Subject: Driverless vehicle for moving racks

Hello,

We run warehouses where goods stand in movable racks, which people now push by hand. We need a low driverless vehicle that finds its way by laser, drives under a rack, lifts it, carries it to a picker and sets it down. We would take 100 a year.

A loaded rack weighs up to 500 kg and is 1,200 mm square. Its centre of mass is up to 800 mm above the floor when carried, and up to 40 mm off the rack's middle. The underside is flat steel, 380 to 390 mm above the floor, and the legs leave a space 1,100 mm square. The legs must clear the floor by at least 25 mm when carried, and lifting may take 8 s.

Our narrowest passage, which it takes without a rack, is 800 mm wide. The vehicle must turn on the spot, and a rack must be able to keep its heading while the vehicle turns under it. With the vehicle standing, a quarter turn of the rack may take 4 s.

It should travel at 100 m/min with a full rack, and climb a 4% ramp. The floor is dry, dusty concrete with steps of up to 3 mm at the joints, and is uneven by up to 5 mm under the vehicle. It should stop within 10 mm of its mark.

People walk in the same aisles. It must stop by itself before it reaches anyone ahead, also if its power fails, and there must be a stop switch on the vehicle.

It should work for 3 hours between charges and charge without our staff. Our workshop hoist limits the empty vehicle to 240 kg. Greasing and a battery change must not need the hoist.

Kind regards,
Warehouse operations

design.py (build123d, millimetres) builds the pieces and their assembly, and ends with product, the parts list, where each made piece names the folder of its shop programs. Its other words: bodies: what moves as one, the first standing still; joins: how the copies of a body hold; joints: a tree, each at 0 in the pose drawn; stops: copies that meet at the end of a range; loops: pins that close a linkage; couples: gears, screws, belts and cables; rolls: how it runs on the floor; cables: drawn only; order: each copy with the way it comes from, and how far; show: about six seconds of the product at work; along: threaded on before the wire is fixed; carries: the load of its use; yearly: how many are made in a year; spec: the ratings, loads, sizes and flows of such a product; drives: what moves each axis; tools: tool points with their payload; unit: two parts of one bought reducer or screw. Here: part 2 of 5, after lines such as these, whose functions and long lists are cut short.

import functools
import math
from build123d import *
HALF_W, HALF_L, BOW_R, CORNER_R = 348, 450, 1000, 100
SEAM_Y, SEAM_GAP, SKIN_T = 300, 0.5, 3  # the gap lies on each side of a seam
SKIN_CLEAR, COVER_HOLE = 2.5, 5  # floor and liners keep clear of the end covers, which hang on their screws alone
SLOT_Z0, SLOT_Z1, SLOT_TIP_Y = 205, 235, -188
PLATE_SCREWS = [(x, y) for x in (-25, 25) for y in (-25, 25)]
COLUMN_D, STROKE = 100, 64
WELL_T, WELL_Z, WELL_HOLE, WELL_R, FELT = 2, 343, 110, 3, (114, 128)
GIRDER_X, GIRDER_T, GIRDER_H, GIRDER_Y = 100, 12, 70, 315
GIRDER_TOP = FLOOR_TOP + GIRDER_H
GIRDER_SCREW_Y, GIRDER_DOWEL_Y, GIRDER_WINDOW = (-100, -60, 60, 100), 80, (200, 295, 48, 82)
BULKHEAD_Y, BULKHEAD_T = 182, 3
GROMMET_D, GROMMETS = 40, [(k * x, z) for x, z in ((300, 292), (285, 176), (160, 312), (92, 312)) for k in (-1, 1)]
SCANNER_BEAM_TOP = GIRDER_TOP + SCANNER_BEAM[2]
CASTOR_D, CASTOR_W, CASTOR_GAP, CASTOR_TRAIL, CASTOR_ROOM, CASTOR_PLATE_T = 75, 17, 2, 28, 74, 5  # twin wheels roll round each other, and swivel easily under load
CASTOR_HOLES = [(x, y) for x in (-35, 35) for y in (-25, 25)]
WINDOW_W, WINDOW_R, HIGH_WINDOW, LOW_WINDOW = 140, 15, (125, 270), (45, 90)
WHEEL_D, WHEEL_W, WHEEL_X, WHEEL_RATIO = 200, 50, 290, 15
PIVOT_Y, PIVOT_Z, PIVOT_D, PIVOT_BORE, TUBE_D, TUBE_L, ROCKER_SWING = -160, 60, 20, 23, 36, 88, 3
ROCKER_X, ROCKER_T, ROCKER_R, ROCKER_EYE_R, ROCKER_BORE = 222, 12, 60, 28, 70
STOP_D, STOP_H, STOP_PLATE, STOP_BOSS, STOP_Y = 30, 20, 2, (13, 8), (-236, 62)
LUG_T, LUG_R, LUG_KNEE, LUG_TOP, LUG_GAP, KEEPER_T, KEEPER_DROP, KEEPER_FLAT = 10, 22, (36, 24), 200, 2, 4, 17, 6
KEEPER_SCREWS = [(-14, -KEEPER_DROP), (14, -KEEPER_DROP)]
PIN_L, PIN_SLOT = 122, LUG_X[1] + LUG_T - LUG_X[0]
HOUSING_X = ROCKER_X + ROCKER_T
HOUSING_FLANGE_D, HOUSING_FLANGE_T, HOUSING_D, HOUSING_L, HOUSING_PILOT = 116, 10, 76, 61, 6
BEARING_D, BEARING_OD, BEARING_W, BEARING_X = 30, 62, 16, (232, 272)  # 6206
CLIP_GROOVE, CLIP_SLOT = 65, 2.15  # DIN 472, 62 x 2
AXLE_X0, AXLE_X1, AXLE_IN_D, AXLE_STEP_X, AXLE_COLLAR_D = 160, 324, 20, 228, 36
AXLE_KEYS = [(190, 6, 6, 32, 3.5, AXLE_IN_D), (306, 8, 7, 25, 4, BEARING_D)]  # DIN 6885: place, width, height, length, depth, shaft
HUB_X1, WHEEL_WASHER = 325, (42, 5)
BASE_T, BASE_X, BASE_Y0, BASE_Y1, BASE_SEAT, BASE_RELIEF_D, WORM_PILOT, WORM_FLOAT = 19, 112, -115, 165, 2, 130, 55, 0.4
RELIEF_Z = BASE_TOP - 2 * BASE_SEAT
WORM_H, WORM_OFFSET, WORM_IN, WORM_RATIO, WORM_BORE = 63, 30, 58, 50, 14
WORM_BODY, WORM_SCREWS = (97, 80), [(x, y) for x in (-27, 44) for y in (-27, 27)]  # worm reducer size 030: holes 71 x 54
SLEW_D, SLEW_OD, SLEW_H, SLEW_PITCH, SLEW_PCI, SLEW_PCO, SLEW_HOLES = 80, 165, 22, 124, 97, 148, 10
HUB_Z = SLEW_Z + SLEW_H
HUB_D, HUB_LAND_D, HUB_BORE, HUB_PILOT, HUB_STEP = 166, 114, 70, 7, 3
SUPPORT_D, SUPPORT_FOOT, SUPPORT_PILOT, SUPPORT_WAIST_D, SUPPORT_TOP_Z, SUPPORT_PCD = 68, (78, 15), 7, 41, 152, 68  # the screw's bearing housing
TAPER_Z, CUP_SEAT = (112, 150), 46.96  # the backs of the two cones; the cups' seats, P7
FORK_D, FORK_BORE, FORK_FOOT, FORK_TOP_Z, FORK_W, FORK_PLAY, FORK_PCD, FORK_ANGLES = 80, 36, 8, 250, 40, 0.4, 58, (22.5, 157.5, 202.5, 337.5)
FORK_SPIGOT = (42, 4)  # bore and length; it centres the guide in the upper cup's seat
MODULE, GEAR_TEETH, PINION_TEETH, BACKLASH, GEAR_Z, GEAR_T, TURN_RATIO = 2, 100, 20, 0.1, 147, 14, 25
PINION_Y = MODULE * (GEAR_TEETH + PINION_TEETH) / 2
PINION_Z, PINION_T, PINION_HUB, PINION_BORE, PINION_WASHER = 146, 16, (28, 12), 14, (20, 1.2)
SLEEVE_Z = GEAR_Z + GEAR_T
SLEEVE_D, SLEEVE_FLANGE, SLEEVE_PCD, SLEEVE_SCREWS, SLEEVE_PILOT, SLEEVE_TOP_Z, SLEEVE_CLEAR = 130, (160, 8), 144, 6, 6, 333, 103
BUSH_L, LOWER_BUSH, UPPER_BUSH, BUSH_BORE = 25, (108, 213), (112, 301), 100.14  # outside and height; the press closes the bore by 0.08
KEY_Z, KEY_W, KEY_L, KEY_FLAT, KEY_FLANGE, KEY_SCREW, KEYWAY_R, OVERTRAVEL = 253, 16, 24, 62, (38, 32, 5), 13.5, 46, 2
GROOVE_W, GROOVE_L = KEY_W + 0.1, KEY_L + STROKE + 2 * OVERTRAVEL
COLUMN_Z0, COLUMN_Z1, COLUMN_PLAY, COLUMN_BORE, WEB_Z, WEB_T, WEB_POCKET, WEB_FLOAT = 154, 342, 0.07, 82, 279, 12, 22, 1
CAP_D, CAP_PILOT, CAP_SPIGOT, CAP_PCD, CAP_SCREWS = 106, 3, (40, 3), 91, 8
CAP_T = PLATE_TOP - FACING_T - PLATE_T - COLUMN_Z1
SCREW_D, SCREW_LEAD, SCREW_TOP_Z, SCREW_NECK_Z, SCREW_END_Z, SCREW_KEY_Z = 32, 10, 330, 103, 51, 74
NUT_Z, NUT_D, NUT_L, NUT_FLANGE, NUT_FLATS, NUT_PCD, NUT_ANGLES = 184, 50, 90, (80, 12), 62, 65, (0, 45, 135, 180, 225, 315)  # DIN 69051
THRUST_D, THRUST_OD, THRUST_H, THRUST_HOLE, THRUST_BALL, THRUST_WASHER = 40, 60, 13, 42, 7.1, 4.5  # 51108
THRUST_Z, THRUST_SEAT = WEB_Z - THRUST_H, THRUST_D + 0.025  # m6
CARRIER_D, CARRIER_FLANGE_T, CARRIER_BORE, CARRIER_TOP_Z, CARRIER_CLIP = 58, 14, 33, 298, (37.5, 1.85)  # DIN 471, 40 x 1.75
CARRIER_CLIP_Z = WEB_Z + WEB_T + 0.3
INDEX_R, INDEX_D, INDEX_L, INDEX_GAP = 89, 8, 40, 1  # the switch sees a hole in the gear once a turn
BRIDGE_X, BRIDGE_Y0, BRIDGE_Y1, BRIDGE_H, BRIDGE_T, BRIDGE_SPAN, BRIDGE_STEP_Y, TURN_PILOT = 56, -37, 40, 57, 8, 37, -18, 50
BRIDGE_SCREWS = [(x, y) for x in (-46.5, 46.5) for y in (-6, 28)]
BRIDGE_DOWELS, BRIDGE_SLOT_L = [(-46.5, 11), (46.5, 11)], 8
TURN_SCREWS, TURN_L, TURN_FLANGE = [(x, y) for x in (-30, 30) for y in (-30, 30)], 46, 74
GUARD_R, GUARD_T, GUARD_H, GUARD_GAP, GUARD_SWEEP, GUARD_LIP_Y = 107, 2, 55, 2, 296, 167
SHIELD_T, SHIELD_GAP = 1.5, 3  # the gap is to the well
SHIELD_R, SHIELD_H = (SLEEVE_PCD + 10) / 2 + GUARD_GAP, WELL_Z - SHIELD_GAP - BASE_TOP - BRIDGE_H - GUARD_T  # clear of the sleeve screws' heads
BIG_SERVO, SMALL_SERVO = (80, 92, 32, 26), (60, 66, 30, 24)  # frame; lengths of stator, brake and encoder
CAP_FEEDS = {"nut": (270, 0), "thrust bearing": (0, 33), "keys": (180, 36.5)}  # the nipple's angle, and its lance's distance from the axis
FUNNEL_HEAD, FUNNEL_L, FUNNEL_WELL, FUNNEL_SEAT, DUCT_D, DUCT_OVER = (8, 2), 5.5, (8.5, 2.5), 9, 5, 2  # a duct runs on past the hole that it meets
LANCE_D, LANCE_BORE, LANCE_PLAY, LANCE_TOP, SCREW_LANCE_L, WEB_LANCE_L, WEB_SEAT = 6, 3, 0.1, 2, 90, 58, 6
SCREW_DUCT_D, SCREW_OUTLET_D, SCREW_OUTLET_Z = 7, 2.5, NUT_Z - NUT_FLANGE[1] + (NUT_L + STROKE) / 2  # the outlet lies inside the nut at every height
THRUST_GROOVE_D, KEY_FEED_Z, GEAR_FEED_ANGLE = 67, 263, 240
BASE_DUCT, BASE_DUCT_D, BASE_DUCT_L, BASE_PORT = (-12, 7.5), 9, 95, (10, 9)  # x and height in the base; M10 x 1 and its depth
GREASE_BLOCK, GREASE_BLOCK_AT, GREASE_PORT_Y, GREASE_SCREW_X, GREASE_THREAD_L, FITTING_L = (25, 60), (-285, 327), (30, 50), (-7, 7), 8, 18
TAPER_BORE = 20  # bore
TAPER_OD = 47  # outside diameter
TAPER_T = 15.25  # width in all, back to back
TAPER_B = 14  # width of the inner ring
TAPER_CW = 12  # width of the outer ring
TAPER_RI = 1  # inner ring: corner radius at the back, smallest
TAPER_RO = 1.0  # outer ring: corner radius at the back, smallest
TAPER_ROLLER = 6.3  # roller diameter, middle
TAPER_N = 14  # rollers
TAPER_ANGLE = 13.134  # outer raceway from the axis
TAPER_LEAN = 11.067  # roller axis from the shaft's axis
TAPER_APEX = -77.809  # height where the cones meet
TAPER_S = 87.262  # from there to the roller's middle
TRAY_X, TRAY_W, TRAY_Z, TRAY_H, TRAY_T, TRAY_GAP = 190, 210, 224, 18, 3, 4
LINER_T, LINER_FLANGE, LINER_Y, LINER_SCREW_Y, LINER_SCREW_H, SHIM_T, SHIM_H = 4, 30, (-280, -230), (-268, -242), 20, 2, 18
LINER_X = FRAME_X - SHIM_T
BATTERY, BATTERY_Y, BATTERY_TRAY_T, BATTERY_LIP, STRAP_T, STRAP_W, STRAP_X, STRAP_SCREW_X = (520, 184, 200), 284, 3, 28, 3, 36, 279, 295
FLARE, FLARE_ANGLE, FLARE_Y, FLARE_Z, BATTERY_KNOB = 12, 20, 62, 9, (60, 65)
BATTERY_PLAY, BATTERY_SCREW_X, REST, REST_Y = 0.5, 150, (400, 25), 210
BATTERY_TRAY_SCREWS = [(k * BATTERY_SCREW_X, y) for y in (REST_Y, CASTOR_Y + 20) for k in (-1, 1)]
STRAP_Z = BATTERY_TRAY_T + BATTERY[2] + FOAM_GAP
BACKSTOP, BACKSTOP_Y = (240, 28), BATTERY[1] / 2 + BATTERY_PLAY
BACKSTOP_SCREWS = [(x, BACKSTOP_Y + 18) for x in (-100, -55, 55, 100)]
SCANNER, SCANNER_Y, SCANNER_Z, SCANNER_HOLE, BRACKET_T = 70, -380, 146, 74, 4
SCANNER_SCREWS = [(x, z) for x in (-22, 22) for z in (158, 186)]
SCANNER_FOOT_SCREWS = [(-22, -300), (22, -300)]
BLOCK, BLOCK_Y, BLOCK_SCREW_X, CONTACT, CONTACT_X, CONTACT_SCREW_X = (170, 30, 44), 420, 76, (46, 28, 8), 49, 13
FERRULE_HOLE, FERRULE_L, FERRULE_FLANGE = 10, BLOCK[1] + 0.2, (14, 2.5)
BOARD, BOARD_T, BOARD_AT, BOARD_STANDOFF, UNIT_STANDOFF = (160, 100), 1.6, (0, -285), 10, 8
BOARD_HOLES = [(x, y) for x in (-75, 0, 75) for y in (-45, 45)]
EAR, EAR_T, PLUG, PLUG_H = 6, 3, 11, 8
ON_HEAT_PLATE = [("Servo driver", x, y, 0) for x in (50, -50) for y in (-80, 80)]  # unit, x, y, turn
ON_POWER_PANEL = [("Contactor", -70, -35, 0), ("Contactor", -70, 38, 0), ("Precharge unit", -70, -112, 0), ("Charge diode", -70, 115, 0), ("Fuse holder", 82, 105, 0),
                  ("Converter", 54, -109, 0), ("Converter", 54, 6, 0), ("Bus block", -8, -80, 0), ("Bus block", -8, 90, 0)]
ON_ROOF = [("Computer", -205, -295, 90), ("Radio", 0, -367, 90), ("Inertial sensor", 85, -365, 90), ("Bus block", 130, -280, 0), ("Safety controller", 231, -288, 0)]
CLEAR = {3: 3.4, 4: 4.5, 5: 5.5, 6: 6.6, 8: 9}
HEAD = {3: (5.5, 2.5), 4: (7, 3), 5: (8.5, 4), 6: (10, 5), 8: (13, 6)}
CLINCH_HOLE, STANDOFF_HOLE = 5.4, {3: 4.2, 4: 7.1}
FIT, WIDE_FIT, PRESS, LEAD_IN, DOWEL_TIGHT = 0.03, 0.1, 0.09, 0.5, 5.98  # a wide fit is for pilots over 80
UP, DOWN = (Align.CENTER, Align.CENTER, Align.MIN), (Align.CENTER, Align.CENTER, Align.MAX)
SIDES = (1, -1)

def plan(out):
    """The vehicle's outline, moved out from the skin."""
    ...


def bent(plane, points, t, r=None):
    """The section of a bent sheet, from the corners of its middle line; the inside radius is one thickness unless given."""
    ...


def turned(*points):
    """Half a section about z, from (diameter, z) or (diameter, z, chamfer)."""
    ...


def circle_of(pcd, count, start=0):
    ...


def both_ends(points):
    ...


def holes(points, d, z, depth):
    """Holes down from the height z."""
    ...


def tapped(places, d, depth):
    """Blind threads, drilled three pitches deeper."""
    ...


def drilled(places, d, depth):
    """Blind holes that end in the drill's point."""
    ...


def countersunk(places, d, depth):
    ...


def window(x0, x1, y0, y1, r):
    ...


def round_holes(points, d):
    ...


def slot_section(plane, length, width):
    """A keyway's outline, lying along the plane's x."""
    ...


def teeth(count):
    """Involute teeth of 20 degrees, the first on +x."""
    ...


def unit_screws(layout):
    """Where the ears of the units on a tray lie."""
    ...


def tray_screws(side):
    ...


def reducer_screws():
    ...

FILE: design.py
def make_pivot_tube():
    with BuildPart() as tube:
        revolve(turned((PIVOT_BORE, 0, 1), (TUBE_D, 0, LEAD_IN), (TUBE_D, TUBE_L, LEAD_IN), (PIVOT_BORE, TUBE_L, 1)), Axis.Z)
    return tube.part


def make_pivot_pin():
    d = PIVOT_D - FIT
    with BuildPart() as pin:
        revolve(turned((0, 0), (d, 0, 1), (d, PIN_L, 1), (0, PIN_L)), Axis.Z)
        with Locations((0, -KEEPER_FLAT, PIN_SLOT)):
            Box(d, d, KEEPER_T + 0.3, align=(Align.CENTER, Align.MAX, Align.MIN), mode=Mode.SUBTRACT)
        fillet(pin.edges().filter_by(Axis.X), 0.5)
    return pin.part


def make_keeper():
    with BuildPart() as keeper:
        with BuildSketch():
            with Locations((0, -KEEPER_DROP)):
                RectangleRounded(46, 2 * (KEEPER_DROP - KEEPER_FLAT - 0.6), 3)
            round_holes(KEEPER_SCREWS, CLEAR[5])
        extrude(amount=KEEPER_T)
    return keeper.part


def make_bearing_housing():
    seat, groove = BEARING_X[0] - HOUSING_X, BEARING_X[1] + BEARING_W - HOUSING_X
    with BuildPart() as housing:
        revolve(turned((BEARING_OD - 8, -HOUSING_PILOT), (ROCKER_BORE - FIT, -HOUSING_PILOT, LEAD_IN), (ROCKER_BORE - FIT, 0), (HOUSING_FLANGE_D, 0, LEAD_IN), (HOUSING_FLANGE_D, HOUSING_FLANGE_T, LEAD_IN),
                       (HOUSING_D, HOUSING_FLANGE_T), (HOUSING_D, HOUSING_L, LEAD_IN), (BEARING_OD, HOUSING_L, 1), (BEARING_OD, seat), (BEARING_OD - 8, seat)), Axis.Z)
        with Locations((0, 0, groove)):
            Cylinder(CLIP_GROOVE / 2, CLIP_SLOT, align=UP, mode=Mode.SUBTRACT)
        holes(reducer_screws(), CLEAR[6], HOUSING_FLANGE_T, HOUSING_FLANGE_T)
    return housing.part


def spacer_outline():
    length = BEARING_X[1] - BEARING_X[0] - BEARING_W
    return [(BEARING_OD - 7, 0, LEAD_IN), (BEARING_OD - 0.2, 0, LEAD_IN), (BEARING_OD - 0.2, length, LEAD_IN), (BEARING_OD - 7, length, LEAD_IN)]


def make_bearing_spacer():
    """Between the two outer rings."""
    with BuildPart() as spacer:
        revolve(turned(*spacer_outline()), Axis.Z)
    return spacer.part


def axle_outline():
    """k6 under the bearings, and a sliding fit in reducer and wheel."""
    seat, slide = BEARING_D + 0.01, BEARING_D - FIT
    collar0, collar1 = BEARING_X[0] + BEARING_W, BEARING_X[1]
    return [(AXLE_IN_D - FIT, AXLE_X0, 1), (AXLE_IN_D - FIT, AXLE_STEP_X), (seat, AXLE_STEP_X, 1), (seat, collar0), (AXLE_COLLAR_D, collar0, LEAD_IN), (AXLE_COLLAR_D, collar1, LEAD_IN),
            (seat, collar1), (seat, collar1 + BEARING_W - 1), (slide, collar1 + BEARING_W), (slide, AXLE_X1, 1)]


def make_axle():
    with BuildPart() as axle:
        revolve(turned((0, AXLE_X0), *axle_outline(), (0, AXLE_X1)), Axis.Z)
        for x, width, _, length, depth, d in AXLE_KEYS:
            extrude(slot_section(Plane((0, d / 2 - depth, x), (0, 0, 1), (0, 1, 0)), length, width), d, mode=Mode.SUBTRACT)
        tapped([(0, 0, AXLE_X1)], 8, 18)
    return axle.part


def make_wheel_washer():
    with BuildPart() as washer:
        with BuildSketch():
            Circle(WHEEL_WASHER[0] / 2)
            Circle(CLEAR[8] / 2, mode=Mode.SUBTRACT)
        extrude(amount=WHEEL_WASHER[1])
    return washer.part


# ---------------------------------------------------------------- lift and turret; some drawn at their heights, the others from 0

def base_screws():
    return [(k * GIRDER_X, y) for k in SIDES for y in GIRDER_SCREW_Y]


def base_dowels():
    return both_ends([(GIRDER_X, GIRDER_DOWEL_Y)])


def at_pinion(points):
    return [(x, y + PINION_Y) for x, y in points]


def support_screws():
    return circle_of(SUPPORT_PCD, 4)


def fork_screws():
    return [circle_of(FORK_PCD, 1, a)[0] for a in FORK_ANGLES]


def base_port():
    """In the front edge. Its duct ends under the screw housing, and grease rises from there through both taper bearings."""
    return Plane((BASE_DUCT[0], BASE_Y0, BASE_DUCT[1]), (1, 0, 0), (0, -1, 0))


def make_lift_base():
    with BuildPart() as base:
        with BuildSketch():
            half = [(BASE_X, BASE_Y0), (BASE_X, -BASE_Y0), (BRIDGE_X + 6, BASE_Y1)]
            Polygon(*half, *[(-x, y) for x, y in reversed(half)], align=None)
            Circle(WORM_PILOT / 2, mode=Mode.SUBTRACT)
            round_holes(base_screws(), CLEAR[6])
            round_holes(support_screws(), CLEAR[4])
            round_holes(WORM_SCREWS, 6)
            round_holes(base_dowels() + at_pinion(BRIDGE_DOWELS), DOWEL_TIGHT)
        extrude(amount=BASE_T)
        holes([(0, 0)], SLEW_OD + WIDE_FIT, BASE_T, BASE_SEAT)
        holes([(0, 0)], BASE_RELIEF_D, BASE_T, 2 * BASE_SEAT)  # clear of the ring that turns
        holes([(0, 0)], WORM_PILOT + WORM_FLOAT, 4, 4)  # the worm reducer centres itself on the screw's journal before it is tightened
        holes(support_screws(), 8, 5, 5)
        tapped([(x, y, BASE_T) for x, y in at_pinion(BRIDGE_SCREWS)], 6, 13)
        tapped([(x, y, BASE_T - BASE_SEAT) for x, y in circle_of(SLEW_PCO, SLEW_HOLES)], 5, 11)
        with Locations(base_port()):
            Cylinder(BASE_DUCT_D / 2, BASE_DUCT_L, align=DOWN, mode=Mode.SUBTRACT)
            Cylinder(BASE_PORT[0] / 2, BASE_PORT[1], align=DOWN, mode=Mode.SUBTRACT)
    return base.part


def make_screw_housing():
    """It stands on the base inside the slewing ring, and holds the screw's two taper bearings."""
    low, high = TAPER_Z[0] + TAPER_T, TAPER_Z[1] - TAPER_T  # the two cups' shoulders
    seat, pilot, bottom, (foot, foot_h) = CUP_SEAT, WORM_PILOT - FIT, RELIEF_Z - SUPPORT_PILOT, SUPPORT_FOOT
    with BuildPart() as housing:
        revolve(turned((pilot, bottom, LEAD_IN), (pilot, RELIEF_Z), (foot, RELIEF_Z, LEAD_IN), (foot, RELIEF_Z + foot_h, LEAD_IN), (SUPPORT_D, RELIEF_Z + foot_h), (SUPPORT_D, SUPPORT_TOP_Z, LEAD_IN),
                       (seat, SUPPORT_TOP_Z, 1), (seat, high), (SUPPORT_WAIST_D, high), (SUPPORT_WAIST_D, low), (seat, low), (seat, bottom, LEAD_IN)), Axis.Z)
        tapped([Location((x, y, RELIEF_Z), (180, 0, 0)) for x, y in support_screws()], 4, 11.5)
        tapped([(x, y, SUPPORT_TOP_Z) for x, y in fork_screws()], 5, 10)
    return housing.part


def fork_horns():
    with BuildSketch() as horns:
        Circle(FORK_D / 2)
        Rectangle(FORK_W, FORK_D, mode=Mode.INTERSECT)
        Rectangle(FORK_D, NUT_FLATS + FORK_PLAY, mode=Mode.SUBTRACT)
    return horns.sketch


def fork_foot():
    """From the spigot's bore round to the rim."""
    (bore, length), d = FORK_SPIGOT, CUP_SEAT - FIT
    return [(FORK_BORE, 0), (bore, 0), (bore, -length), (d, -length, LEAD_IN), (d, 0), (FORK_D, 0)]


def make_nut_guide():
    """Two horns that reach up inside the column, along the ball nut's flats; their spigot stands in the same bore as the screw's bearing."""
    horns = fork_horns()
    with BuildPart() as fork:
        revolve(turned(*fork_foot(), (FORK_D, FORK_FOOT), (FORK_BORE, FORK_FOOT)), Axis.Z)
        extrude(horns, FORK_TOP_Z - SUPPORT_TOP_Z)
        chamfer(fork.edges().group_by(Axis.Z)[-1].filter_by(Axis.X), 1)
        holes(fork_screws(), CLEAR[5], FORK_FOOT, FORK_FOOT)
    return fork.part


def make_nut_carrier():
    """A sleeve over the ball nut, from its flange to the thrust bearing; its circlip draws the empty column down."""
    flange, seat, deep, (groove, slot) = NUT_Z + CARRIER_FLANGE_T, THRUST_SEAT, NUT_Z + NUT_L - NUT_FLANGE[1] + 0.5, CARRIER_CLIP
    with BuildPart() as carrier:
        revolve(turned((NUT_D + 0.05, NUT_Z, 1), (NUT_FLANGE[0], NUT_Z, LEAD_IN), (NUT_FLANGE[0], flange, LEAD_IN), (CARRIER_D, flange), (CARRIER_D, THRUST_Z, LEAD_IN), (seat, THRUST_Z),
                       (seat, CARRIER_CLIP_Z), (groove, CARRIER_CLIP_Z), (groove, CARRIER_CLIP_Z + slot), (seat, CARRIER_CLIP_Z + slot), (seat, CARRIER_TOP_Z, 1),
                       (CARRIER_BORE, CARRIER_TOP_Z), (CARRIER_BORE, deep), (NUT_D + 0.05, deep)), Axis.Z)
        Box(2 * NUT_FLANGE[0], NUT_FLATS - 1, CARRIER_TOP_Z, align=UP, mode=Mode.INTERSECT)
        holes(nut_screws(), 8, flange, CARRIER_FLANGE_T)
    return carrier.part


def make_turret_hub():
    foot, top = HUB_Z - HUB_PILOT, GEAR_Z + HUB_STEP
    with BuildPart() as hub:
        revolve(turned((SLEW_D - FIT, foot, 1), (SLEW_D - FIT, HUB_Z), (HUB_LAND_D, HUB_Z), (HUB_LAND_D, HUB_Z + 2), (HUB_D, HUB_Z + 2, LEAD_IN), (HUB_D, GEAR_Z, LEAD_IN),
                       (SLEEVE_D - WIDE_FIT, GEAR_Z), (SLEEVE_D - WIDE_FIT, top, LEAD_IN), (HUB_BORE, top, LEAD_IN), (HUB_BORE, foot, LEAD_IN)), Axis.Z)
        holes(circle_of(SLEW_PCI, SLEW_HOLES), CLEAR[5], top, top - HUB_Z)
        holes(circle_of(SLEW_PCI, SLEW_HOLES), 10, top, 5.5)
        holes(circle_of(SLEEVE_PCD, SLEEVE_SCREWS, 30), 6, GEAR_Z, 10)
    return hub.part


def make_turret_gear():
    with BuildPart() as gear:
        extrude(teeth(GEAR_TEETH), GEAR_T, (0, 0, 1))
        revolve(turned((0, 0), (SLEEVE_D + 1, 0), (SLEEVE_D, LEAD_IN), (SLEEVE_D, GEAR_T - LEAD_IN), (SLEEVE_D + 1, GEAR_T), (0, GEAR_T)), Axis.Z, mode=Mode.SUBTRACT)
        holes(circle_of(SLEEVE_PCD, SLEEVE_SCREWS, 30), CLEAR[6], GEAR_T, GEAR_T)
        holes([(0, -INDEX_R)], INDEX_D, GEAR_T, GEAR_T)
    return gear.part


def make_pinion():
    with BuildPart() as pinion:
        extrude(teeth(PINION_TEETH), PINION_T, (0, 0, 1))
        Cylinder(PINION_HUB[0] / 2, PINION_HUB[1], align=DOWN)
        revolve(turned((0, -PINION_HUB[1]), (PINION_BORE, -PINION_HUB[1]), (PINION_BORE, PINION_T - LEAD_IN), (PINION_BORE + 1, PINION_T), (0, PINION_T)), Axis.Z, mode=Mode.SUBTRACT)
        Box(PINION_BORE / 2 + 2.3, 5, 4 * PINION_T, align=(Align.MIN, Align.CENTER, Align.CENTER), mode=Mode.SUBTRACT)  # DIN 6885 keyway
    return pinion.part


def sleeve_bore():
    """From the top down: wiper and upper bush, the keys' room, which fills with grease for both bushes, lower bush."""
    return [(UPPER_BUSH[0], SLEEVE_TOP_Z, 1), UPPER_BUSH, (LOWER_BUSH[0] + 1, UPPER_BUSH[1]), (LOWER_BUSH[0] + 1, LOWER_BUSH[1] + BUSH_L + 2), (LOWER_BUSH[0], LOWER_BUSH[1] + BUSH_L), LOWER_BUSH,
            (SLEEVE_CLEAR, LOWER_BUSH[1]), (SLEEVE_CLEAR, SLEEVE_Z - SLEEVE_PILOT)]


def key_plane(side, r):
    return Plane((side * r, 0, KEY_Z), (0, 0, 1), (side, 0, 0))


def make_sleeve():
    flange, top = SLEEVE_FLANGE[0], SLEEVE_Z + SLEEVE_FLANGE[1]
    with BuildPart() as sleeve:
        revolve(turned((SLEEVE_D - WIDE_FIT, SLEEVE_Z - SLEEVE_PILOT, LEAD_IN), (SLEEVE_D - WIDE_FIT, SLEEVE_Z), (flange, SLEEVE_Z, LEAD_IN), (flange, top, LEAD_IN), (SLEEVE_D, top), (SLEEVE_D, SLEEVE_TOP_Z, 1), *sleeve_bore()), Axis.Z)
        holes(circle_of(SLEEVE_PCD, SLEEVE_SCREWS, 30), CLEAR[6], top, SLEEVE_FLANGE[1])
        for k in SIDES:
            with Locations(key_plane(k, KEY_FLAT)):
                Box(KEY_FLANGE[1] + 4, SLEEVE_D, 10, align=UP, mode=Mode.SUBTRACT)
                with GridLocations(0, 2 * KEY_SCREW, 1, 2):
                    Cylinder(5 / 2, 14, align=DOWN, mode=Mode.SUBTRACT)
            extrude(slot_section(key_plane(k, KEY_FLAT), KEY_L, KEY_W), -14, mode=Mode.SUBTRACT)
    return sleeve.part


def guide_bush(outside):
    with BuildPart() as bush:
        revolve(turned((BUSH_BORE, 0, LEAD_IN), (outside + PRESS, 0, LEAD_IN), (outside + PRESS, BUSH_L, LEAD_IN), (BUSH_BORE, BUSH_L, LEAD_IN)), Axis.Z)
    return bush.part


def make_lower_bush():
    return guide_bush(LOWER_BUSH[0])


def make_upper_bush():
    return guide_bush(UPPER_BUSH[0])


def make_guide_key():
    """Its tongue reaches through the sleeve into the column's groove."""
    with BuildPart() as key:
        with BuildSketch():
            RectangleRounded(KEY_FLANGE[1], KEY_FLANGE[0], 3)
            round_holes([(0, k * KEY_SCREW) for k in SIDES], CLEAR[5])
        extrude(amount=KEY_FLANGE[2])
        extrude(slot_section(Plane.XY, KEY_L - 0.06, KEY_W - 0.06), KEYWAY_R + 0.3 - KEY_FLAT)
    return key.part


def nut_screws():
    return [circle_of(NUT_PCD, 1, a)[0] for a in NUT_ANGLES]


def lance_spots():
    """For the ball nut, the thrust bearing and the keys."""
    return [circle_of(2 * r, 1, angle)[0] for angle, r in CAP_FEEDS.values()]


def web_ducts():
    """Place, diameter and depth: two lances' seats, the holes on to the row of balls and to the keys' feed, and that feed in the floor of a key's groove."""
    top = WEB_Z + WEB_T
    balls, keys = (Plane((x, y, top)) for x, y in lance_spots()[1:])
    groove = Plane((-KEYWAY_R, 0, KEY_FEED_Z), (0, 0, 1), (-1, 0, 0))
    return [*[(seat, LANCE_D + 2 * LANCE_PLAY, WEB_SEAT) for seat in (balls, keys)], (balls, LANCE_BORE, WEB_T + THRUST_H / 2), (keys, LANCE_BORE, top - KEY_FEED_Z + DUCT_OVER),
            (groove, LANCE_BORE, KEYWAY_R + keys.origin.X)]


def make_column():
    d, hole, pocket = COLUMN_D - COLUMN_PLAY, THRUST_D + WEB_FLOAT, THRUST_OD + WEB_FLOAT  # the thrust bearing finds its own centre
    with BuildPart() as column:
        revolve(turned((COLUMN_BORE, COLUMN_Z0, LEAD_IN), (d, COLUMN_Z0, 1), (d, COLUMN_Z1, 1), (COLUMN_BORE, COLUMN_Z1, LEAD_IN), (COLUMN_BORE, WEB_Z + WEB_T), (hole, WEB_Z + WEB_T),
                       (hole, WEB_Z, LEAD_IN), (pocket, WEB_Z), (pocket, WEB_Z - WEB_POCKET, LEAD_IN), (COLUMN_BORE, WEB_Z - WEB_POCKET)), Axis.Z)
        tapped([(x, y, COLUMN_Z1) for x, y in circle_of(CAP_PCD, CAP_SCREWS, 22.5)], 4, 10)
        for k in SIDES:  # the grooves' ends are the lift's hard stops
            extrude(slot_section(key_plane(k, KEYWAY_R).shift_origin((k * KEYWAY_R, 0, KEY_Z - STROKE / 2)), GROOVE_L, GROOVE_W), 10, mode=Mode.SUBTRACT)
        with Locations((0, 0, THRUST_Z + THRUST_H / 2)):  # leads grease round the row of balls
            Cylinder(THRUST_GROOVE_D / 2, THRUST_H - 2 * THRUST_WASHER, mode=Mode.SUBTRACT)
        for place, bore, depth in web_ducts():
            drilled([place], bore, depth)
    return column.part


def cap_outline():
    return [(COLUMN_BORE - WIDE_FIT, -CAP_PILOT, LEAD_IN), (COLUMN_BORE - WIDE_FIT, 0), (CAP_D, 0, LEAD_IN), (CAP_D, CAP_T, LEAD_IN), (CAP_SPIGOT[0] - 0.05, CAP_T), (CAP_SPIGOT[0] - 0.05, CAP_T + CAP_SPIGOT[1], LEAD_IN)]


def cap_ports():
    """Each nipple's place on the rim, and the length of its duct."""
    return [(Plane((*circle_of(CAP_D, 1, angle)[0], CAP_T / 2), (0, 0, 1), (*circle_of(2, 1, angle)[0], 0)), CAP_D / 2 - r + DUCT_OVER) for angle, r in CAP_FEEDS.values()]


def lance_seats():
    return [Plane((x, y, -CAP_PILOT), z_dir=(0, 0, -1)) for x, y in lance_spots()]


def make_column_cap():
    with BuildPart() as cap:
        revolve(turned((0, -CAP_PILOT), *cap_outline(), (0, CAP_T + CAP_SPIGOT[1])), Axis.Z)
        holes(PLATE_SCREWS, 8, CAP_T, CAP_T + CAP_PILOT)
        holes(circle_of(CAP_PCD, CAP_SCREWS, 22.5), CLEAR[4], CAP_T, CAP_T)
        holes(circle_of(CAP_PCD, CAP_SCREWS, 22.5), 8, CAP_T, 5)
        for port, length in cap_ports():
            for d, depth in (FUNNEL_WELL, (DOWEL_TIGHT, FUNNEL_SEAT), (DUCT_D, length)):
                drilled([port], d, depth)
        drilled(lance_seats(), LANCE_D + LANCE_PLAY, CAP_PILOT + LANCE_TOP)
        drilled(lance_seats(), LANCE_BORE, CAP_PILOT + CAP_T / 2)
    return cap.part


def make_motor_bridge():
    """Carries the turn motor above its pinion."""
    under = BRIDGE_H - BRIDGE_T
    with BuildPart() as bridge:
        with Locations((0, BRIDGE_Y0, 0)):
            Box(2 * BRIDGE_X, BRIDGE_Y1 - BRIDGE_Y0, BRIDGE_H, align=(Align.CENTER, Align.MIN, Align.MIN))
        Box(2 * BRIDGE_SPAN, 4 * BRIDGE_Y1, under, align=UP, mode=Mode.SUBTRACT)
        with Locations((0, BRIDGE_STEP_Y, 0)):  # the turret gear runs under this
            Box(4 * BRIDGE_X, BRIDGE_Y1, under, align=(Align.CENTER, Align.MAX, Align.MIN), mode=Mode.SUBTRACT)
        holes([(0, 0)], TURN_PILOT, BRIDGE_H, BRIDGE_T)
        holes(TURN_SCREWS, 5, BRIDGE_H, BRIDGE_T)
        holes(BRIDGE_SCREWS, CLEAR[6], BRIDGE_H, BRIDGE_H)
        holes(BRIDGE_DOWELS[:1], 6, 12, 12)
        extrude(slot_section(Plane.XY.shift_origin(BRIDGE_DOWELS[1]), BRIDGE_SLOT_L, 6), 12, mode=Mode.SUBTRACT)  # the second dowel only keeps the bridge square
    return bridge.part


def gear_feed():
    """Over the turret gear's teeth."""
    return circle_of(MODULE * GEAR_TEETH, 1, GEAR_FEED_ANGLE)


def make_guard_lid():
    """Over the turret gear; its lip shuts the back of the motor bridge."""
    t, flange = GUARD_T, TURN_FLANGE / 2 + GUARD_GAP
    with BuildPart() as lid:
        with BuildSketch():
            Circle(GUARD_R + 2 * t)
            Rectangle(2 * BRIDGE_X, GUARD_LIP_Y - 3 * t, align=(Align.CENTER, Align.MIN))
            Circle(SHIELD_R, mode=Mode.SUBTRACT)
            window(-flange, flange, 0, PINION_Y + flange, 4)
            round_holes(at_pinion(BRIDGE_SCREWS) + gear_feed(), CLEAR[6])
            round_holes([(0, -INDEX_R)], INDEX_D + 0.4)
        extrude(amount=t)
        extrude(bent(Plane.YZ, [(GUARD_LIP_Y - 3 * t, t / 2), (GUARD_LIP_Y, t / 2), (GUARD_LIP_Y, -GUARD_H)], t), BRIDGE_X, both=True)
    return lid.part


def make_guard_band():
    """Round the turret gear, from one side of the motor bridge to the other; it keeps fingers out and grease in."""
    with BuildPart() as ring:
        with BuildSketch(Plane.XZ):
            with Locations((GUARD_R, 0)):
                Rectangle(GUARD_T, GUARD_H, align=(Align.MIN, Align.MAX))
        revolve(axis=Axis.Z, revolution_arc=GUARD_SWEEP)
    return ring.part


def make_shield():
    """It stands still round the sleeve, from the guard's lid up to the well, so that no cable can reach what turns."""
    with BuildPart() as shield:
        with BuildSketch():
            Circle(SHIELD_R + SHIELD_T)
            Circle(SHIELD_R, mode=Mode.SUBTRACT)
        extrude(amount=SHIELD_H)
    return shield.part


def lance(length):
    with BuildPart() as tube:
        with BuildSketch():
            Circle(LANCE_D / 2)
            Circle(LANCE_BORE / 2, mode=Mode.SUBTRACT)
        extrude(amount=-length)
    return tube.part


def make_screw_lance():
    """It dips into the ball screw's bore over the whole stroke. It is bonded into the cap, and that bore centres it while the bond sets."""
    return lance(SCREW_LANCE_L)


def make_web_lance():
    """From the cap down to a seat in the column's web."""
    return lance(WEB_LANCE_L)


def grease_ports():
    """The nipples' places on top of the block, and the lines' places on its inner side."""
    half = GREASE_BLOCK[0] / 2
    return [Pos(0, y, half) for y in GREASE_PORT_Y], [Location((half, y, 0), (0, 90, 0)) for y in GREASE_PORT_Y]


def make_grease_block():
    """It stands out from the front bulkhead, with its nipples just under the right side hatch."""
    (side, length), (inlets, outlets) = GREASE_BLOCK, grease_ports()
    with BuildPart() as block:
        Box(side, length, side, align=(Align.CENTER, Align.MIN, Align.CENTER))
        drilled(inlets + outlets, DUCT_D, side / 2 + DUCT_OVER)
        tapped(inlets + outlets, 6, GREASE_THREAD_L)
        tapped([Location((x, 0, 0), (90, 0, 0)) for x in GREASE_SCREW_X], 4, 11)
    return block.part

# ---------------------------------------------------------------- liners, trays and brackets

def liner_flanges(t, way):
    """A flange at each side of a slot liner that lies on z = 0 (way 1) or under it (way -1), with reliefs."""
    y0, y1 = LINER_Y
    inner = LINER_X - 2 * t
    for k in SIDES:
        with Locations((k * (inner + 10), (y0 + y1) / 2, 0)):
            Box(20, y1 - y0, 4 * t, mode=Mode.SUBTRACT)
        with Locations(*[(k * (inner + 8), y, 0) for y in (y0 - t / 2, y1 + t / 2)]):
            Box(20, t, 4 * t, mode=Mode.SUBTRACT)
        line = [(k * (inner - 5), way * t / 2), (k * (LINER_X - t / 2), way * t / 2), (k * (LINER_X - t / 2), way * LINER_FLANGE)]
        extrude(bent(Plane.XZ.offset(-y0), line, t), y1 - y0, (0, 1, 0))
    with Locations(*[Location((0, y, way * LINER_SCREW_H), (0, 90, 0)) for y in LINER_SCREW_Y]):
        Cylinder(CLEAR[4] / 2, 2 * HALF_W, mode=Mode.SUBTRACT)


def liner_outline(back):
    with BuildSketch() as outline:
        add(plan(-SKIN_T - SKIN_CLEAR))
        with Locations((0, back)):
            Rectangle(2 * LINER_X, HALF_L, align=(Align.CENTER, Align.MAX), mode=Mode.INTERSECT)
    return outline.sketch


def make_slot_floor():
    with BuildPart() as liner:
        extrude(liner_outline(-BULKHEAD_Y - BULKHEAD_T - SKIN_CLEAR), LINER_T, (0, 0, -1))
        holes([(0, SCANNER_Y)], SCANNER_HOLE, 0, LINER_T)
        liner_flanges(LINER_T, -1)
    return liner.part


def make_liner_shim():
    """Between a liner's flange and the side frame; its thickness is picked to suit the welded frame."""
    with BuildPart() as shim:
        with BuildSketch():
            with Locations((sum(LINER_Y) / 2, 0)):
                RectangleRounded(LINER_Y[1] - LINER_Y[0], SHIM_H, 2)
            round_holes([(y, 0) for y in LINER_SCREW_Y], CLEAR[5])
        extrude(amount=SHIM_T)
    return shim.part


def board_screws():
    return [(BOARD_AT[0] + x, BOARD_AT[1] + y) for x, y in BOARD_HOLES]


def make_slot_roof():
    """Its rear edge is bent down as the slot's slanted back; the computer and the control board stand on it."""
    drop, t = SLOT_Z1 - SLOT_Z0 - 3, LINER_T
    crease, lean = SLOT_TIP_Y - (SLOT_Z1 - SLOT_Z0), t / 2 * math.sqrt(0.5)
    line = [(crease - 6, t / 2), (crease + t / 2 * math.tan(math.pi / 8), t / 2), (crease + drop + lean, lean - drop)]
    with BuildPart() as liner:
        extrude(liner_outline(crease - 4), t, (0, 0, 1))
        extrude(bent(Plane.YZ, line, t), LINER_X, both=True)
        holes(unit_screws(ON_ROOF), STANDOFF_HOLE[4], t, t)
        holes(board_screws(), STANDOFF_HOLE[3], t, t)
        liner_flanges(t, 1)
    return liner.part


def tray(layout, side):
    """It lies on four tabs of the bulkheads, and is screwed down from above."""
    t, x = TRAY_T, (TRAY_W - TRAY_T) / 2
    with BuildPart() as part:
        extrude(bent(Plane.XZ, [(-x, TRAY_H), (-x, t / 2), (x, t / 2), (x, TRAY_H)], t, 1.5 * t), BULKHEAD_Y - TRAY_GAP, both=True)
        holes(unit_screws(layout), CLINCH_HOLE, t, t)
        holes([(x - side * TRAY_X, y) for x, y in tray_screws(side)], CLEAR[5], t, t)
    return part.part


def make_heat_plate():
    return tray(ON_HEAT_PLATE, -1)


def make_power_panel():
    return tray(ON_POWER_PANEL, 1)


def make_battery_tray():
    """Lips at the front and the sides; the battery slides in from the rear, between the side lips' flared ends and over the tongue that takes its stop."""
    t = BATTERY_TRAY_T
    x, y = BATTERY[0] / 2 + BATTERY_PLAY + t / 2, BACKSTOP_Y + t / 2
    root, tip = FLARE_Y - 14, FLARE_Y + FLARE / math.tan(math.radians(FLARE_ANGLE))
    with BuildPart() as part:
        extrude(bent(Plane.YZ, [(-y, BATTERY_LIP), (-y, t / 2), (BACKSTOP_Y, t / 2)], t), x - 10, both=True)
        extrude(bent(Plane.XZ.offset(-root), [(-x, BATTERY_LIP), (-x, t / 2), (x, t / 2), (x, BATTERY_LIP)], t), root + BATTERY[1] / 2 - 12, (0, -1, 0))
        for k in SIDES:
            extrude(bent(Plane.XY.offset(FLARE_Z), [(k * x, root), (k * x, FLARE_Y), (k * (x + FLARE), tip)], t), BATTERY_LIP - FLARE_Z, (0, 0, 1))
        with Locations((0, BACKSTOP_Y, 0)):
            Box(*BACKSTOP, t, align=(Align.CENTER, Align.MIN, Align.MIN))
        countersunk([(x, y - BATTERY_Y, t) for x, y in BATTERY_TRAY_SCREWS], 4, t)
        holes(BACKSTOP_SCREWS, CLINCH_HOLE, t, t)
    return part.part


def make_battery_stop():
    t = BATTERY_TRAY_T
    y = BACKSTOP_Y + t / 2
    with BuildPart() as stop:
        extrude(bent(Plane.YZ, [(y, BATTERY_LIP), (y, t / 2), (BACKSTOP_Y + BACKSTOP[1], t / 2)], t), BACKSTOP[0] / 2, both=True)
        holes(BACKSTOP_SCREWS, CLEAR[4], t, t)
    return stop.part


def make_battery_strap():
    t = STRAP_T
    half = [(STRAP_SCREW_X + 10, t / 2), (STRAP_X, t / 2), (STRAP_X, STRAP_Z + t / 2)]
    with BuildPart() as strap:
        extrude(bent(Plane.XZ, half + [(-u, z) for u, z in reversed(half)], t), STRAP_W / 2, both=True)
        holes([(k * STRAP_SCREW_X, 0) for k in SIDES], CLEAR[6], t, t)
    return strap.part


def make_scanner_bracket():
    """The scanner is levelled with shims under this foot, which are not drawn"""
    t = BRACKET_T
    y = SCANNER_Y + SCANNER / 2 + t / 2
    with BuildPart() as bracket:
        extrude(bent(Plane.YZ, [(SCANNER_FOOT_SCREWS[0][1] + 15, SCANNER_BEAM_TOP + t / 2), (y, SCANNER_BEAM_TOP + t / 2), (y, SLOT_Z0 - 9)], t), SCANNER / 2, both=True)
        holes(SCANNER_FOOT_SCREWS, CLEAR[6], SCANNER_BEAM_TOP + t, t)
        with Locations(*[Location((x, y, z), (90, 0, 0)) for x, z in SCANNER_SCREWS]):
            Cylinder(CLEAR[4] / 2, 2 * t, mode=Mode.SUBTRACT)
    return bracket.part


def contact_screws():
    return [k * CONTACT_X + j * CONTACT_SCREW_X for k in SIDES for j in SIDES]


def receiver_screws():
    return unit_screws([("Dock receiver", 0, 0, 90)])


def make_charging_block():
    with BuildPart() as block:
        Box(*BLOCK, align=UP)
        holes([(k * BLOCK_SCREW_X, 0) for k in SIDES], CLEAR[5], BLOCK[2], BLOCK[2])
        tapped([(x, y, BLOCK[2]) for x, y in receiver_screws()], 4, 12)
        with Locations(*[Location((x, 0, BLOCK[2] / 2), (90, 0, 0)) for x in contact_screws()]):
            Cylinder(FERRULE_HOLE / 2, BLOCK[1], mode=Mode.SUBTRACT)
    return block.part


def make_charging_contact():
    with BuildPart() as contact:
        with BuildSketch():
            RectangleRounded(CONTACT[0], CONTACT[1], 4)
            round_holes([(k * CONTACT_SCREW_X, 0) for k in SIDES], 5)
        extrude(amount=CONTACT[2])
    return contact.part


def make_contact_ferrule():
    """A little longer than the block is thick, so that the screw clamps the cable's lug to the contact through copper alone."""
    d, (flange, t) = FERRULE_HOLE - 0.2, FERRULE_FLANGE
    with BuildPart() as ferrule:
        revolve(turned((CLEAR[5], -FERRULE_L), (d, -FERRULE_L, 0.3), (d, 0), (flange, 0, 0.3), (flange, t, 0.3), (CLEAR[5], t)), Axis.Z)
    return ferrule.part


def make_control_board():
    with BuildPart() as board:
        with BuildSketch():
            Rectangle(*BOARD)
            round_holes(BOARD_HOLES, 3.2)
        extrude(amount=BOARD_T)
    return board.part


# ---------------------------------------------------------------- bought: fasteners and bearings

def socket(key, top, depth):
    with BuildSketch(Plane.XY.offset(top)) as hexagon:
        RegularPolygon(key / 2, 6, major_radius=False)
    extrude(hexagon.sketch, -depth, mode=Mode.SUBTRACT)


@functools.cache
def cap_screw(d, length):  # ISO 4762
    with BuildPart() as screw:
        revolve(turned((0, -length), (d, -length, 0.1 * d), (d, 0), (HEAD[d][0], 0), (HEAD[d][0], d, 0.08 * d), (0, d)), Axis.Z)
        socket(HEAD[d][1], d, 0.55 * d)
    return screw.part


@functools.cache
def button_screw(d, length):  # ISO 7380
    with BuildPart() as screw:
        with BuildSketch(Plane.XZ):
            with BuildLine():
                Polyline((0.42 * d, 0.55 * d), (0, 0.55 * d), (0, -length), (0.4 * d, -length), (d / 2, 0.1 * d - length), (d / 2, 0), (0.95 * d, 0), (0.95 * d, 0.08 * d))
                RadiusArc((0.95 * d, 0.08 * d), (0.42 * d, 0.55 * d), -1.1 * d)
            make_face()
        revolve(axis=Axis.Z)
        socket(0.625 * d, 0.55 * d, 0.33 * d)
    return screw.part


@functools.cache
def sunk_screw(d, length):  # ISO 10642
    with BuildPart() as screw:
        revolve(turned((0, -length), (d, -length, 0.1 * d), (d, -0.62 * d), (2.24 * d, 0), (0, 0)), Axis.Z)
        socket(0.625 * d, 0, 0.44 * d)
    return screw.part


def hex_nut(d, flats, height):
    with BuildPart() as nut:
        with BuildSketch():
            RegularPolygon(flats / 2, 6, major_radius=False)
            Circle(d / 2, mode=Mode.SUBTRACT)
        extrude(amount=height)
    return nut.part


def revolved(*points):
    with BuildPart() as part:
        revolve(turned(*points), Axis.Z)
    return part.part


def parallel_key(width, height, length):  # DIN 6885 A
    with BuildPart() as key:
        extrude(slot_section(Plane.XY, length, width), height)
    return key.part


def make_dowel():  # ISO 2338, 6 x 20
    return revolved((0, 0), (6, 0, 0.5), (6, 20, 0.5), (0, 20))


def make_pinion_washer():
    return revolved((5.3, 0), (PINION_WASHER[0], 0), PINION_WASHER, (5.3, PINION_WASHER[1]))


def make_grease_nipple():  # DIN 71412 A, M6
    with BuildPart() as nipple:
        revolve(turned((2, -5.5), (6, -5.5, 0.5), (6, 0), (6, 3), (4.5, 4.5), (4.5, 6), (6.5, 8), (4, 10.5), (2, 10.5)), Axis.Z)
        with BuildSketch():
            RegularPolygon(7 / 2, 6, major_radius=False)
            Circle(1, mode=Mode.SUBTRACT)
        extrude(amount=3)
    return nipple.part


def make_cap_nipple():  # DIN 3405, drive-in type
    head, t = FUNNEL_HEAD
    return revolved((2, -FUNNEL_L), (6, -FUNNEL_L, 0.5), (6, 0), (head, 0), (head, t), (head - 2, t), (2, 0.5))


def fitting(d, flats):
    """A straight push-in fitting for a 4 mm line; its collet is one with it"""
    with BuildPart() as body:
        revolve(turned((2.5, -6), (d, -6, 0.5), (d, 0), (9, 0), (9, FITTING_L, 0.5), (2.5, FITTING_L)), Axis.Z)
        add(hex_nut(2.5, flats, 6))
    return body.part


def make_rubber_stop():
    boss, deep = STOP_BOSS
    return revolved((boss, STOP_PLATE), (STOP_D, STOP_PLATE), (STOP_D, STOP_H), (0, STOP_H), (0, deep + 1), (boss, deep + 1))


def make_rubber_stop_plate():
    boss, deep = STOP_BOSS
    return revolved((8, 0), (STOP_D, 0), (STOP_D, STOP_PLATE), (boss, STOP_PLATE), (boss, deep + 1), (0, deep + 1), (0, deep), (8, deep))


def make_felt_ring():
    """Shuts the gap between well and sleeve; drawn as squeezed"""
    return revolved((FELT[0], SLEEVE_TOP_Z), (FELT[1], SLEEVE_TOP_Z), (FELT[1], WELL_Z), (FELT[0], WELL_Z))


def make_clinch_nut():
    return revolved((4, -0.9), (CLINCH_HOLE, -0.9), (CLINCH_HOLE, 0), (7.9, 0), (7.9, 2), (4, 2))


def standoff(d, length):
    return revolved((d, 0), (STANDOFF_HOLE[d], 0), (STANDOFF_HOLE[d], length), (d, length))


def make_stud():
    return revolved((0, 0), (3, 0), (3, 10, 0.35), (0, 10))


def make_grommet():
    t = BULKHEAD_T
    return revolved((32, -2.2, 0.5), (43, -2.2, 0.8), (43, 0), (GROMMET_D, 0), (GROMMET_D, t), (43, t), (43, t + 2.2, 0.8), (32, t + 2.2, 0.5))


def edge_trim(z0, z1):
    """A rubber channel round one of a bulkhead's windows."""
    size, lip = (WINDOW_W, z1 - z0), 1.5
    with BuildPart() as trim:
        for grow, z, height in ((3, -lip, lip), (0, 0, BULKHEAD_T), (3, BULKHEAD_T, lip)):
            with BuildSketch(Plane.XY.offset(z)):
                RectangleRounded(size[0] + 2 * grow, size[1] + 2 * grow, WINDOW_R + grow)
                RectangleRounded(size[0] - 2 * lip, size[1] - 2 * lip, WINDOW_R - lip, mode=Mode.SUBTRACT)
            extrude(amount=height)
    return trim.part


def make_pivot_bush():
    return revolved((PIVOT_D, -15), (PIVOT_BORE, -15, 0.4), (PIVOT_BORE, 0), (30, 0), (30, 1.5), (PIVOT_D, 1.5, 0.6))


def make_wheel_bearing_inner():
    return revolved((BEARING_D, 0, 1), (40, 0), (40, BEARING_W), (BEARING_D, BEARING_W, 1))


def make_wheel_bearing_outer():
    """Its balls and seals are one with it"""
    return revolved((40.1, 0.6), (53, 0.6), (53, 0), (BEARING_OD, 0, 1), (BEARING_OD, BEARING_W, 1), (53, BEARING_W), (53, BEARING_W - 0.6), (40.1, BEARING_W - 0.6))


def make_circlip():
    with BuildPart() as clip:
        with BuildSketch():
            Circle(CLIP_GROOVE / 2)
            with Locations((0, -1)):
                Circle(CLIP_GROOVE / 2 - 4.5, mode=Mode.SUBTRACT)
            with Locations((0, -27.5)):
                RectangleRounded(20, 5.5, 1)
            Rectangle(8, CLIP_GROOVE, align=(Align.CENTER, Align.MAX), mode=Mode.SUBTRACT)
            round_holes([(-7, -28), (7, -28)], 2.5)
        extrude(amount=2)
    return clip.part


def make_carrier_circlip():
    inner = CARRIER_CLIP[0] / 2
    with BuildPart() as clip:
        with BuildSketch():
            with Locations((0, 0.9)):
                Circle(inner + 3.5)
            with Locations((0, -inner - 2)):
                RectangleRounded(15.6, 7, 1)
            Circle(inner, mode=Mode.SUBTRACT)
            Rectangle(5.6, 2 * inner, align=(Align.CENTER, Align.MAX), mode=Mode.SUBTRACT)
            round_holes([(k * 5.3, -inner - 2.8) for k in SIDES], 2.5)
        extrude(amount=1.75)
    return clip.part


def ball_row(grow, mode):
    with Locations((0, 0, THRUST_H / 2)):
        Torus((THRUST_D + THRUST_OD) / 4, THRUST_BALL / 2 + grow, mode=mode)


def make_thrust_shaft_washer():
    """Its row of balls is one ring on it"""
    with BuildPart() as washer:
        revolve(turned((THRUST_D, 0, 0.6), (THRUST_OD - 0.2, 0, 0.6), (THRUST_OD - 0.2, THRUST_WASHER), (THRUST_D, THRUST_WASHER)), Axis.Z)
        ball_row(0, Mode.ADD)
    return washer.part


def make_thrust_housing_washer():
    with BuildPart() as washer:
        revolve(turned((THRUST_HOLE, THRUST_H, 0.6), (THRUST_OD, THRUST_H, 0.6), (THRUST_OD, THRUST_H - THRUST_WASHER), (THRUST_HOLE, THRUST_H - THRUST_WASHER)), Axis.Z)
        ball_row(0.03, Mode.SUBTRACT)
    return washer.part


def make_taper_outer_ring():
    slope = math.tan(math.radians(TAPER_ANGLE))
    with BuildPart() as ring:
        Cylinder(TAPER_OD / 2, TAPER_CW, align=(Align.CENTER, Align.CENTER, Align.MIN))
        fillet(ring.edges().filter_by(GeomType.CIRCLE).sort_by(Axis.Z)[0], TAPER_RO)
        Cone(0.04 - TAPER_APEX * slope, 0.04 + (TAPER_CW - TAPER_APEX) * slope, TAPER_CW, align=(Align.CENTER, Align.CENTER, Align.MIN), mode=Mode.SUBTRACT)
    return ring.part


def make_taper_inner_ring():
    half = math.radians(TAPER_ANGLE - TAPER_LEAN)  # the roller's own taper
    slope = math.tan(math.radians(TAPER_LEAN) - half)
    long = 0.68 * TAPER_B
    low, high = TAPER_T - 0.87 * TAPER_B, TAPER_T - 0.19 * TAPER_B  # the raceway lies between two ribs
    r_low, r_high = (low - TAPER_APEX) * slope + 0.05, (high - TAPER_APEX) * slope + 0.05
    cage = (TAPER_BORE + TAPER_OD) / 4 + 0.2 * TAPER_ROLLER
    flare = 0.41 * TAPER_B * math.tan(math.radians(TAPER_LEAN))
    with BuildPart() as ring:
        with Locations((0, 0, (low + high) / 2)):
            Cone(cage - flare, cage + flare, 0.82 * TAPER_B)
            Cone(cage - flare - 0.12 * TAPER_ROLLER, cage + flare - 0.12 * TAPER_ROLLER, 0.82 * TAPER_B, mode=Mode.SUBTRACT)
        with Locations(*[Rot(0, 0, 360 * k / TAPER_N) * Pos(0, 0, TAPER_APEX) * Rot(0, TAPER_LEAN, 0) * Pos(0, 0, TAPER_S) for k in range(TAPER_N)]):
            Cone((TAPER_S - long / 2) * math.tan(half), (TAPER_S + long / 2) * math.tan(half), long)
        with BuildSketch(Plane.XZ):
            Polygon((TAPER_BORE / 2, TAPER_T - TAPER_B), (r_low + 0.12 * TAPER_ROLLER, TAPER_T - TAPER_B), (r_low + 0.12 * TAPER_ROLLER, low), (r_low, low), (r_high, high),
                    (r_high + 0.35 * TAPER_ROLLER, high), (r_high + 0.35 * TAPER_ROLLER, TAPER_T), (TAPER_BORE / 2, TAPER_T), align=None)
        revolve(axis=Axis.Z)
        fillet(ring.edges().filter_by(GeomType.CIRCLE).group_by(Axis.Z)[-1].sort_by(SortBy.RADIUS)[0], TAPER_RI)
    return ring.part


def make_lock_nut():  # DIN 981, KM 4
    with BuildPart() as nut:
        revolve(turned((TAPER_BORE, 0), (32, 0), (32, 6, 2), (TAPER_BORE, 6)), Axis.Z)
        with PolarLocations(16, 4):
            Box(4, 4, 12, mode=Mode.SUBTRACT)
    return nut.part


def make_slew_outer():
    p, mid = SLEW_PITCH + 0.5, SLEW_H / 2
    with BuildPart() as ring:
        revolve(turned((p, 0), (SLEW_OD, 0, 1), (SLEW_OD, SLEW_H, 1), (p, SLEW_H), (p, mid + 6.2), (p + 12.4, mid), (p, mid - 6.2)), Axis.Z)
        holes(circle_of(SLEW_PCO, SLEW_HOLES), CLEAR[5], SLEW_H, SLEW_H)
        holes(circle_of(SLEW_PCO, SLEW_HOLES), 9.5, SLEW_H, 5.4)
    return ring.part


def make_slew_inner():
    """The row of crossed rollers is one ridge on this ring"""
    p, mid = SLEW_PITCH - 0.5, SLEW_H / 2
    with BuildPart() as ring:
        revolve(turned((SLEW_D, 0, 1), (p, 0), (p, mid - 6.2), (p + 0.8, mid - 6.2), (p + 13.2, mid), (p + 0.8, mid + 6.2), (p, mid + 6.2), (p, SLEW_H), (SLEW_D, SLEW_H, 1)), Axis.Z)
        holes(circle_of(SLEW_PCI, SLEW_HOLES), 5, SLEW_H, SLEW_H)
    return ring.part


def make_wiper():
    return revolved((COLUMN_D + 4, 0), (UPPER_BUSH[0], 0, 0.5), (UPPER_BUSH[0], 5), (COLUMN_D + 5, 5), (COLUMN_D + 1, 7), (COLUMN_D - COLUMN_PLAY, 7), (COLUMN_D - COLUMN_PLAY, 5.5))


def make_ball_screw():
    neck, seat = SCREW_NECK_Z, TAPER_BORE + 0.015  # k6
    with BuildPart() as screw:
        revolve(turned((0, SCREW_END_Z), (WORM_BORE - FIT, SCREW_END_Z, 1), (WORM_BORE - FIT, neck), (TAPER_BORE, neck, 0.6), (TAPER_BORE, TAPER_Z[0] + 2), (seat, TAPER_Z[0] + 3), (seat, TAPER_Z[1]), (SCREW_D, TAPER_Z[1], 1), (SCREW_D, SCREW_TOP_Z, 1.5), (0, SCREW_TOP_Z)), Axis.Z)
        extrude(slot_section(Plane((WORM_BORE / 2 - 3, 0, SCREW_KEY_Z), (0, 0, 1), (1, 0, 0)), 25, 5), 5, mode=Mode.SUBTRACT)
        holes([(0, 0)], SCREW_DUCT_D, SCREW_TOP_Z, SCREW_TOP_Z - SCREW_OUTLET_Z + SCREW_OUTLET_D)
        with Locations((0, 0, SCREW_TOP_Z)):
            Cone(SCREW_DUCT_D / 2, SCREW_DUCT_D / 2 + 1, 1, align=DOWN, mode=Mode.SUBTRACT)
        with Locations(Location((0, 0, SCREW_OUTLET_Z), (90, 0, 0))):  # it opens in the root of the thread, between the balls' tracks on the two flanks
            Cylinder(SCREW_OUTLET_D / 2, SCREW_D, align=UP, mode=Mode.SUBTRACT)
    return screw.part


def make_ball_nut():
    flange, t = NUT_FLANGE
    with BuildPart() as nut:
        revolve(turned((SCREW_D + 0.2, -t), (flange, -t, 0.5), (flange, 0), (NUT_D, 0), (NUT_D, NUT_L - t, 1), (SCREW_D + 0.2, NUT_L - t)), Axis.Z)
        Box(flange, NUT_FLATS, 2 * NUT_L, mode=Mode.INTERSECT)
        holes(nut_screws(), CLEAR[8], 0, t)
    return nut.part


# ---------------------------------------------------------------- bought: wheels, motors and reducers

def make_wheel_hub():
    x0, x1, rim = WHEEL_X - WHEEL_W / 2, WHEEL_X + WHEEL_W / 2, WHEEL_D - 30
    nose = BEARING_X[1] + BEARING_W
    with BuildPart() as hub:
        revolve(turned((BEARING_D, nose, 0.5), (39, nose), (39, nose + 3), (46, nose + 3), (46, nose + 14), (rim - 14, nose + 14), (rim - 14, x0), (rim, x0), (rim, x1), (rim - 14, x1), (rim - 18, x1 - 5), (60, x1 - 5),
                       (52, HUB_X1), (BEARING_D, HUB_X1)), Axis.Z)
        with Locations((0, 0, WHEEL_X)):
            Box(8, BEARING_D / 2 + 3.3, 2 * WHEEL_W, align=(Align.CENTER, Align.MIN, Align.CENTER), mode=Mode.SUBTRACT)  # DIN 6885 keyway
        holes(circle_of(108, 6), 28, x1, WHEEL_W / 2)
    return hub.part


def tread(d, bore, width, edge):
    with BuildPart() as tyre:
        Cylinder(d / 2, width)
        fillet(tyre.edges().filter_by(GeomType.CIRCLE), edge)
        Cylinder(bore / 2, width, mode=Mode.SUBTRACT)
    return tyre.part


def make_tyre():
    return tread(WHEEL_D, WHEEL_D - 30, WHEEL_W, 4)


def make_castor_plate():
    with BuildPart() as plate:
        with BuildSketch():
            RectangleRounded(90, 70, 8)
            round_holes(CASTOR_HOLES, CLEAR[8])
        extrude(amount=-CASTOR_PLATE_T)
        revolve(turned((0, -CASTOR_PLATE_T), (62, -CASTOR_PLATE_T), (62, -10), (14, -10), (14, -19.2), (22, -19.2), (18, -22), (0, -22)), Axis.Z)  # upper race and king pin
    return plate.part


def castor_axle():
    return Location((0, CASTOR_TRAIL, CASTOR_D / 2 - GIRDER_TOP), (0, 90, 0))


def make_castor_fork():
    z, half = CASTOR_D / 2 - GIRDER_TOP, CASTOR_W + CASTOR_GAP / 2 + 1
    with BuildPart() as fork:
        with BuildSketch(Plane.YZ):
            Polygon((-24, -15), (-24, -22), (CASTOR_TRAIL - 9, z - 9), (CASTOR_TRAIL + 12, z), (26, -15), align=None)
            with Locations((CASTOR_TRAIL, z)):
                Circle(13)
        extrude(amount=half + 4, both=True)
        with Locations((0, 0, -19)):
            Box(2 * half, 200, 200, align=DOWN, mode=Mode.SUBTRACT)
        with Locations((0, 0, -10.1)):
            Cylinder(32, 4.9, align=DOWN)  # lower race
        holes([(0, 0)], 14.2, 0, 20)
        with Locations(castor_axle()):
            Cylinder(6, 2 * half + 14)
            Cylinder(9, CASTOR_GAP - 0.2)  # spacer between the wheels
    return fork.part


def make_castor_wheel():
    return tread(CASTOR_D, 12.1, CASTOR_W, 2)


def servo_section(frame, z=0):
    with BuildSketch(Plane.XY.offset(z)) as section:
        Rectangle(frame, frame)
        chamfer(section.vertices(), 0.14 * frame)
    return section.sketch


def plug(place):
    """A keyed socket with its plug in it."""
    with Locations(place):
        Box(PLUG, PLUG, PLUG_H, align=UP)
        with Locations((PLUG / 2, 0, 0)):
            Box(2, 3, PLUG_H - 2, align=UP)


def servo_plugs(servo):
    """On the +y side. A small motor's brake plug holds its phases too; a wheel motor's phases have their own."""
    frame, stator, brake, encoder = servo
    return {part: Location((0, frame / 2, z), (-90, 0, 0)) for part, z in (("stator", stator / 2), ("brake", stator + brake / 2), ("encoder", stator + brake + encoder / 2))}


def speed_plug():
    """The safety output of a wheel motor's encoder, beside its first plug."""
    return servo_plugs(BIG_SERVO)["encoder"] * Pos(18, 0)


def servo_stator(servo):
    """Flange on z = 0; housing, windings and both end shields."""
    frame, stator, _, _ = servo
    with BuildPart() as housing:
        extrude(servo_section(frame), stator)
        holes([(0, 0)], 0.2 * frame + 0.1, stator, stator)
        holes([(0, 0)], 0.5 * frame + 1, stator - 12, stator - 24)
        if servo == BIG_SERVO:
            plug(servo_plugs(servo)["stator"])
    return housing.part


def servo_brake(servo):
    frame, stator, brake, _ = servo
    with BuildPart() as housing:
        extrude(servo_section(frame, stator), brake)
        holes([(0, 0)], 0.2 * frame + 0.1, stator + brake, brake)
        holes([(0, 0)], 0.7 * frame + 1, stator + 6, 6)  # the friction disc turns here
        plug(servo_plugs(servo)["brake"])
        if servo == BIG_SERVO:  # hand release lever
            with Locations(servo_plugs(servo)["brake"] * Pos(-20, 0)):
                Cylinder(4, 5, align=UP)
                with Locations((0, 4, 5)):
                    Box(8, 44, 3, align=(Align.CENTER, Align.MAX, Align.MIN))
    return housing.part
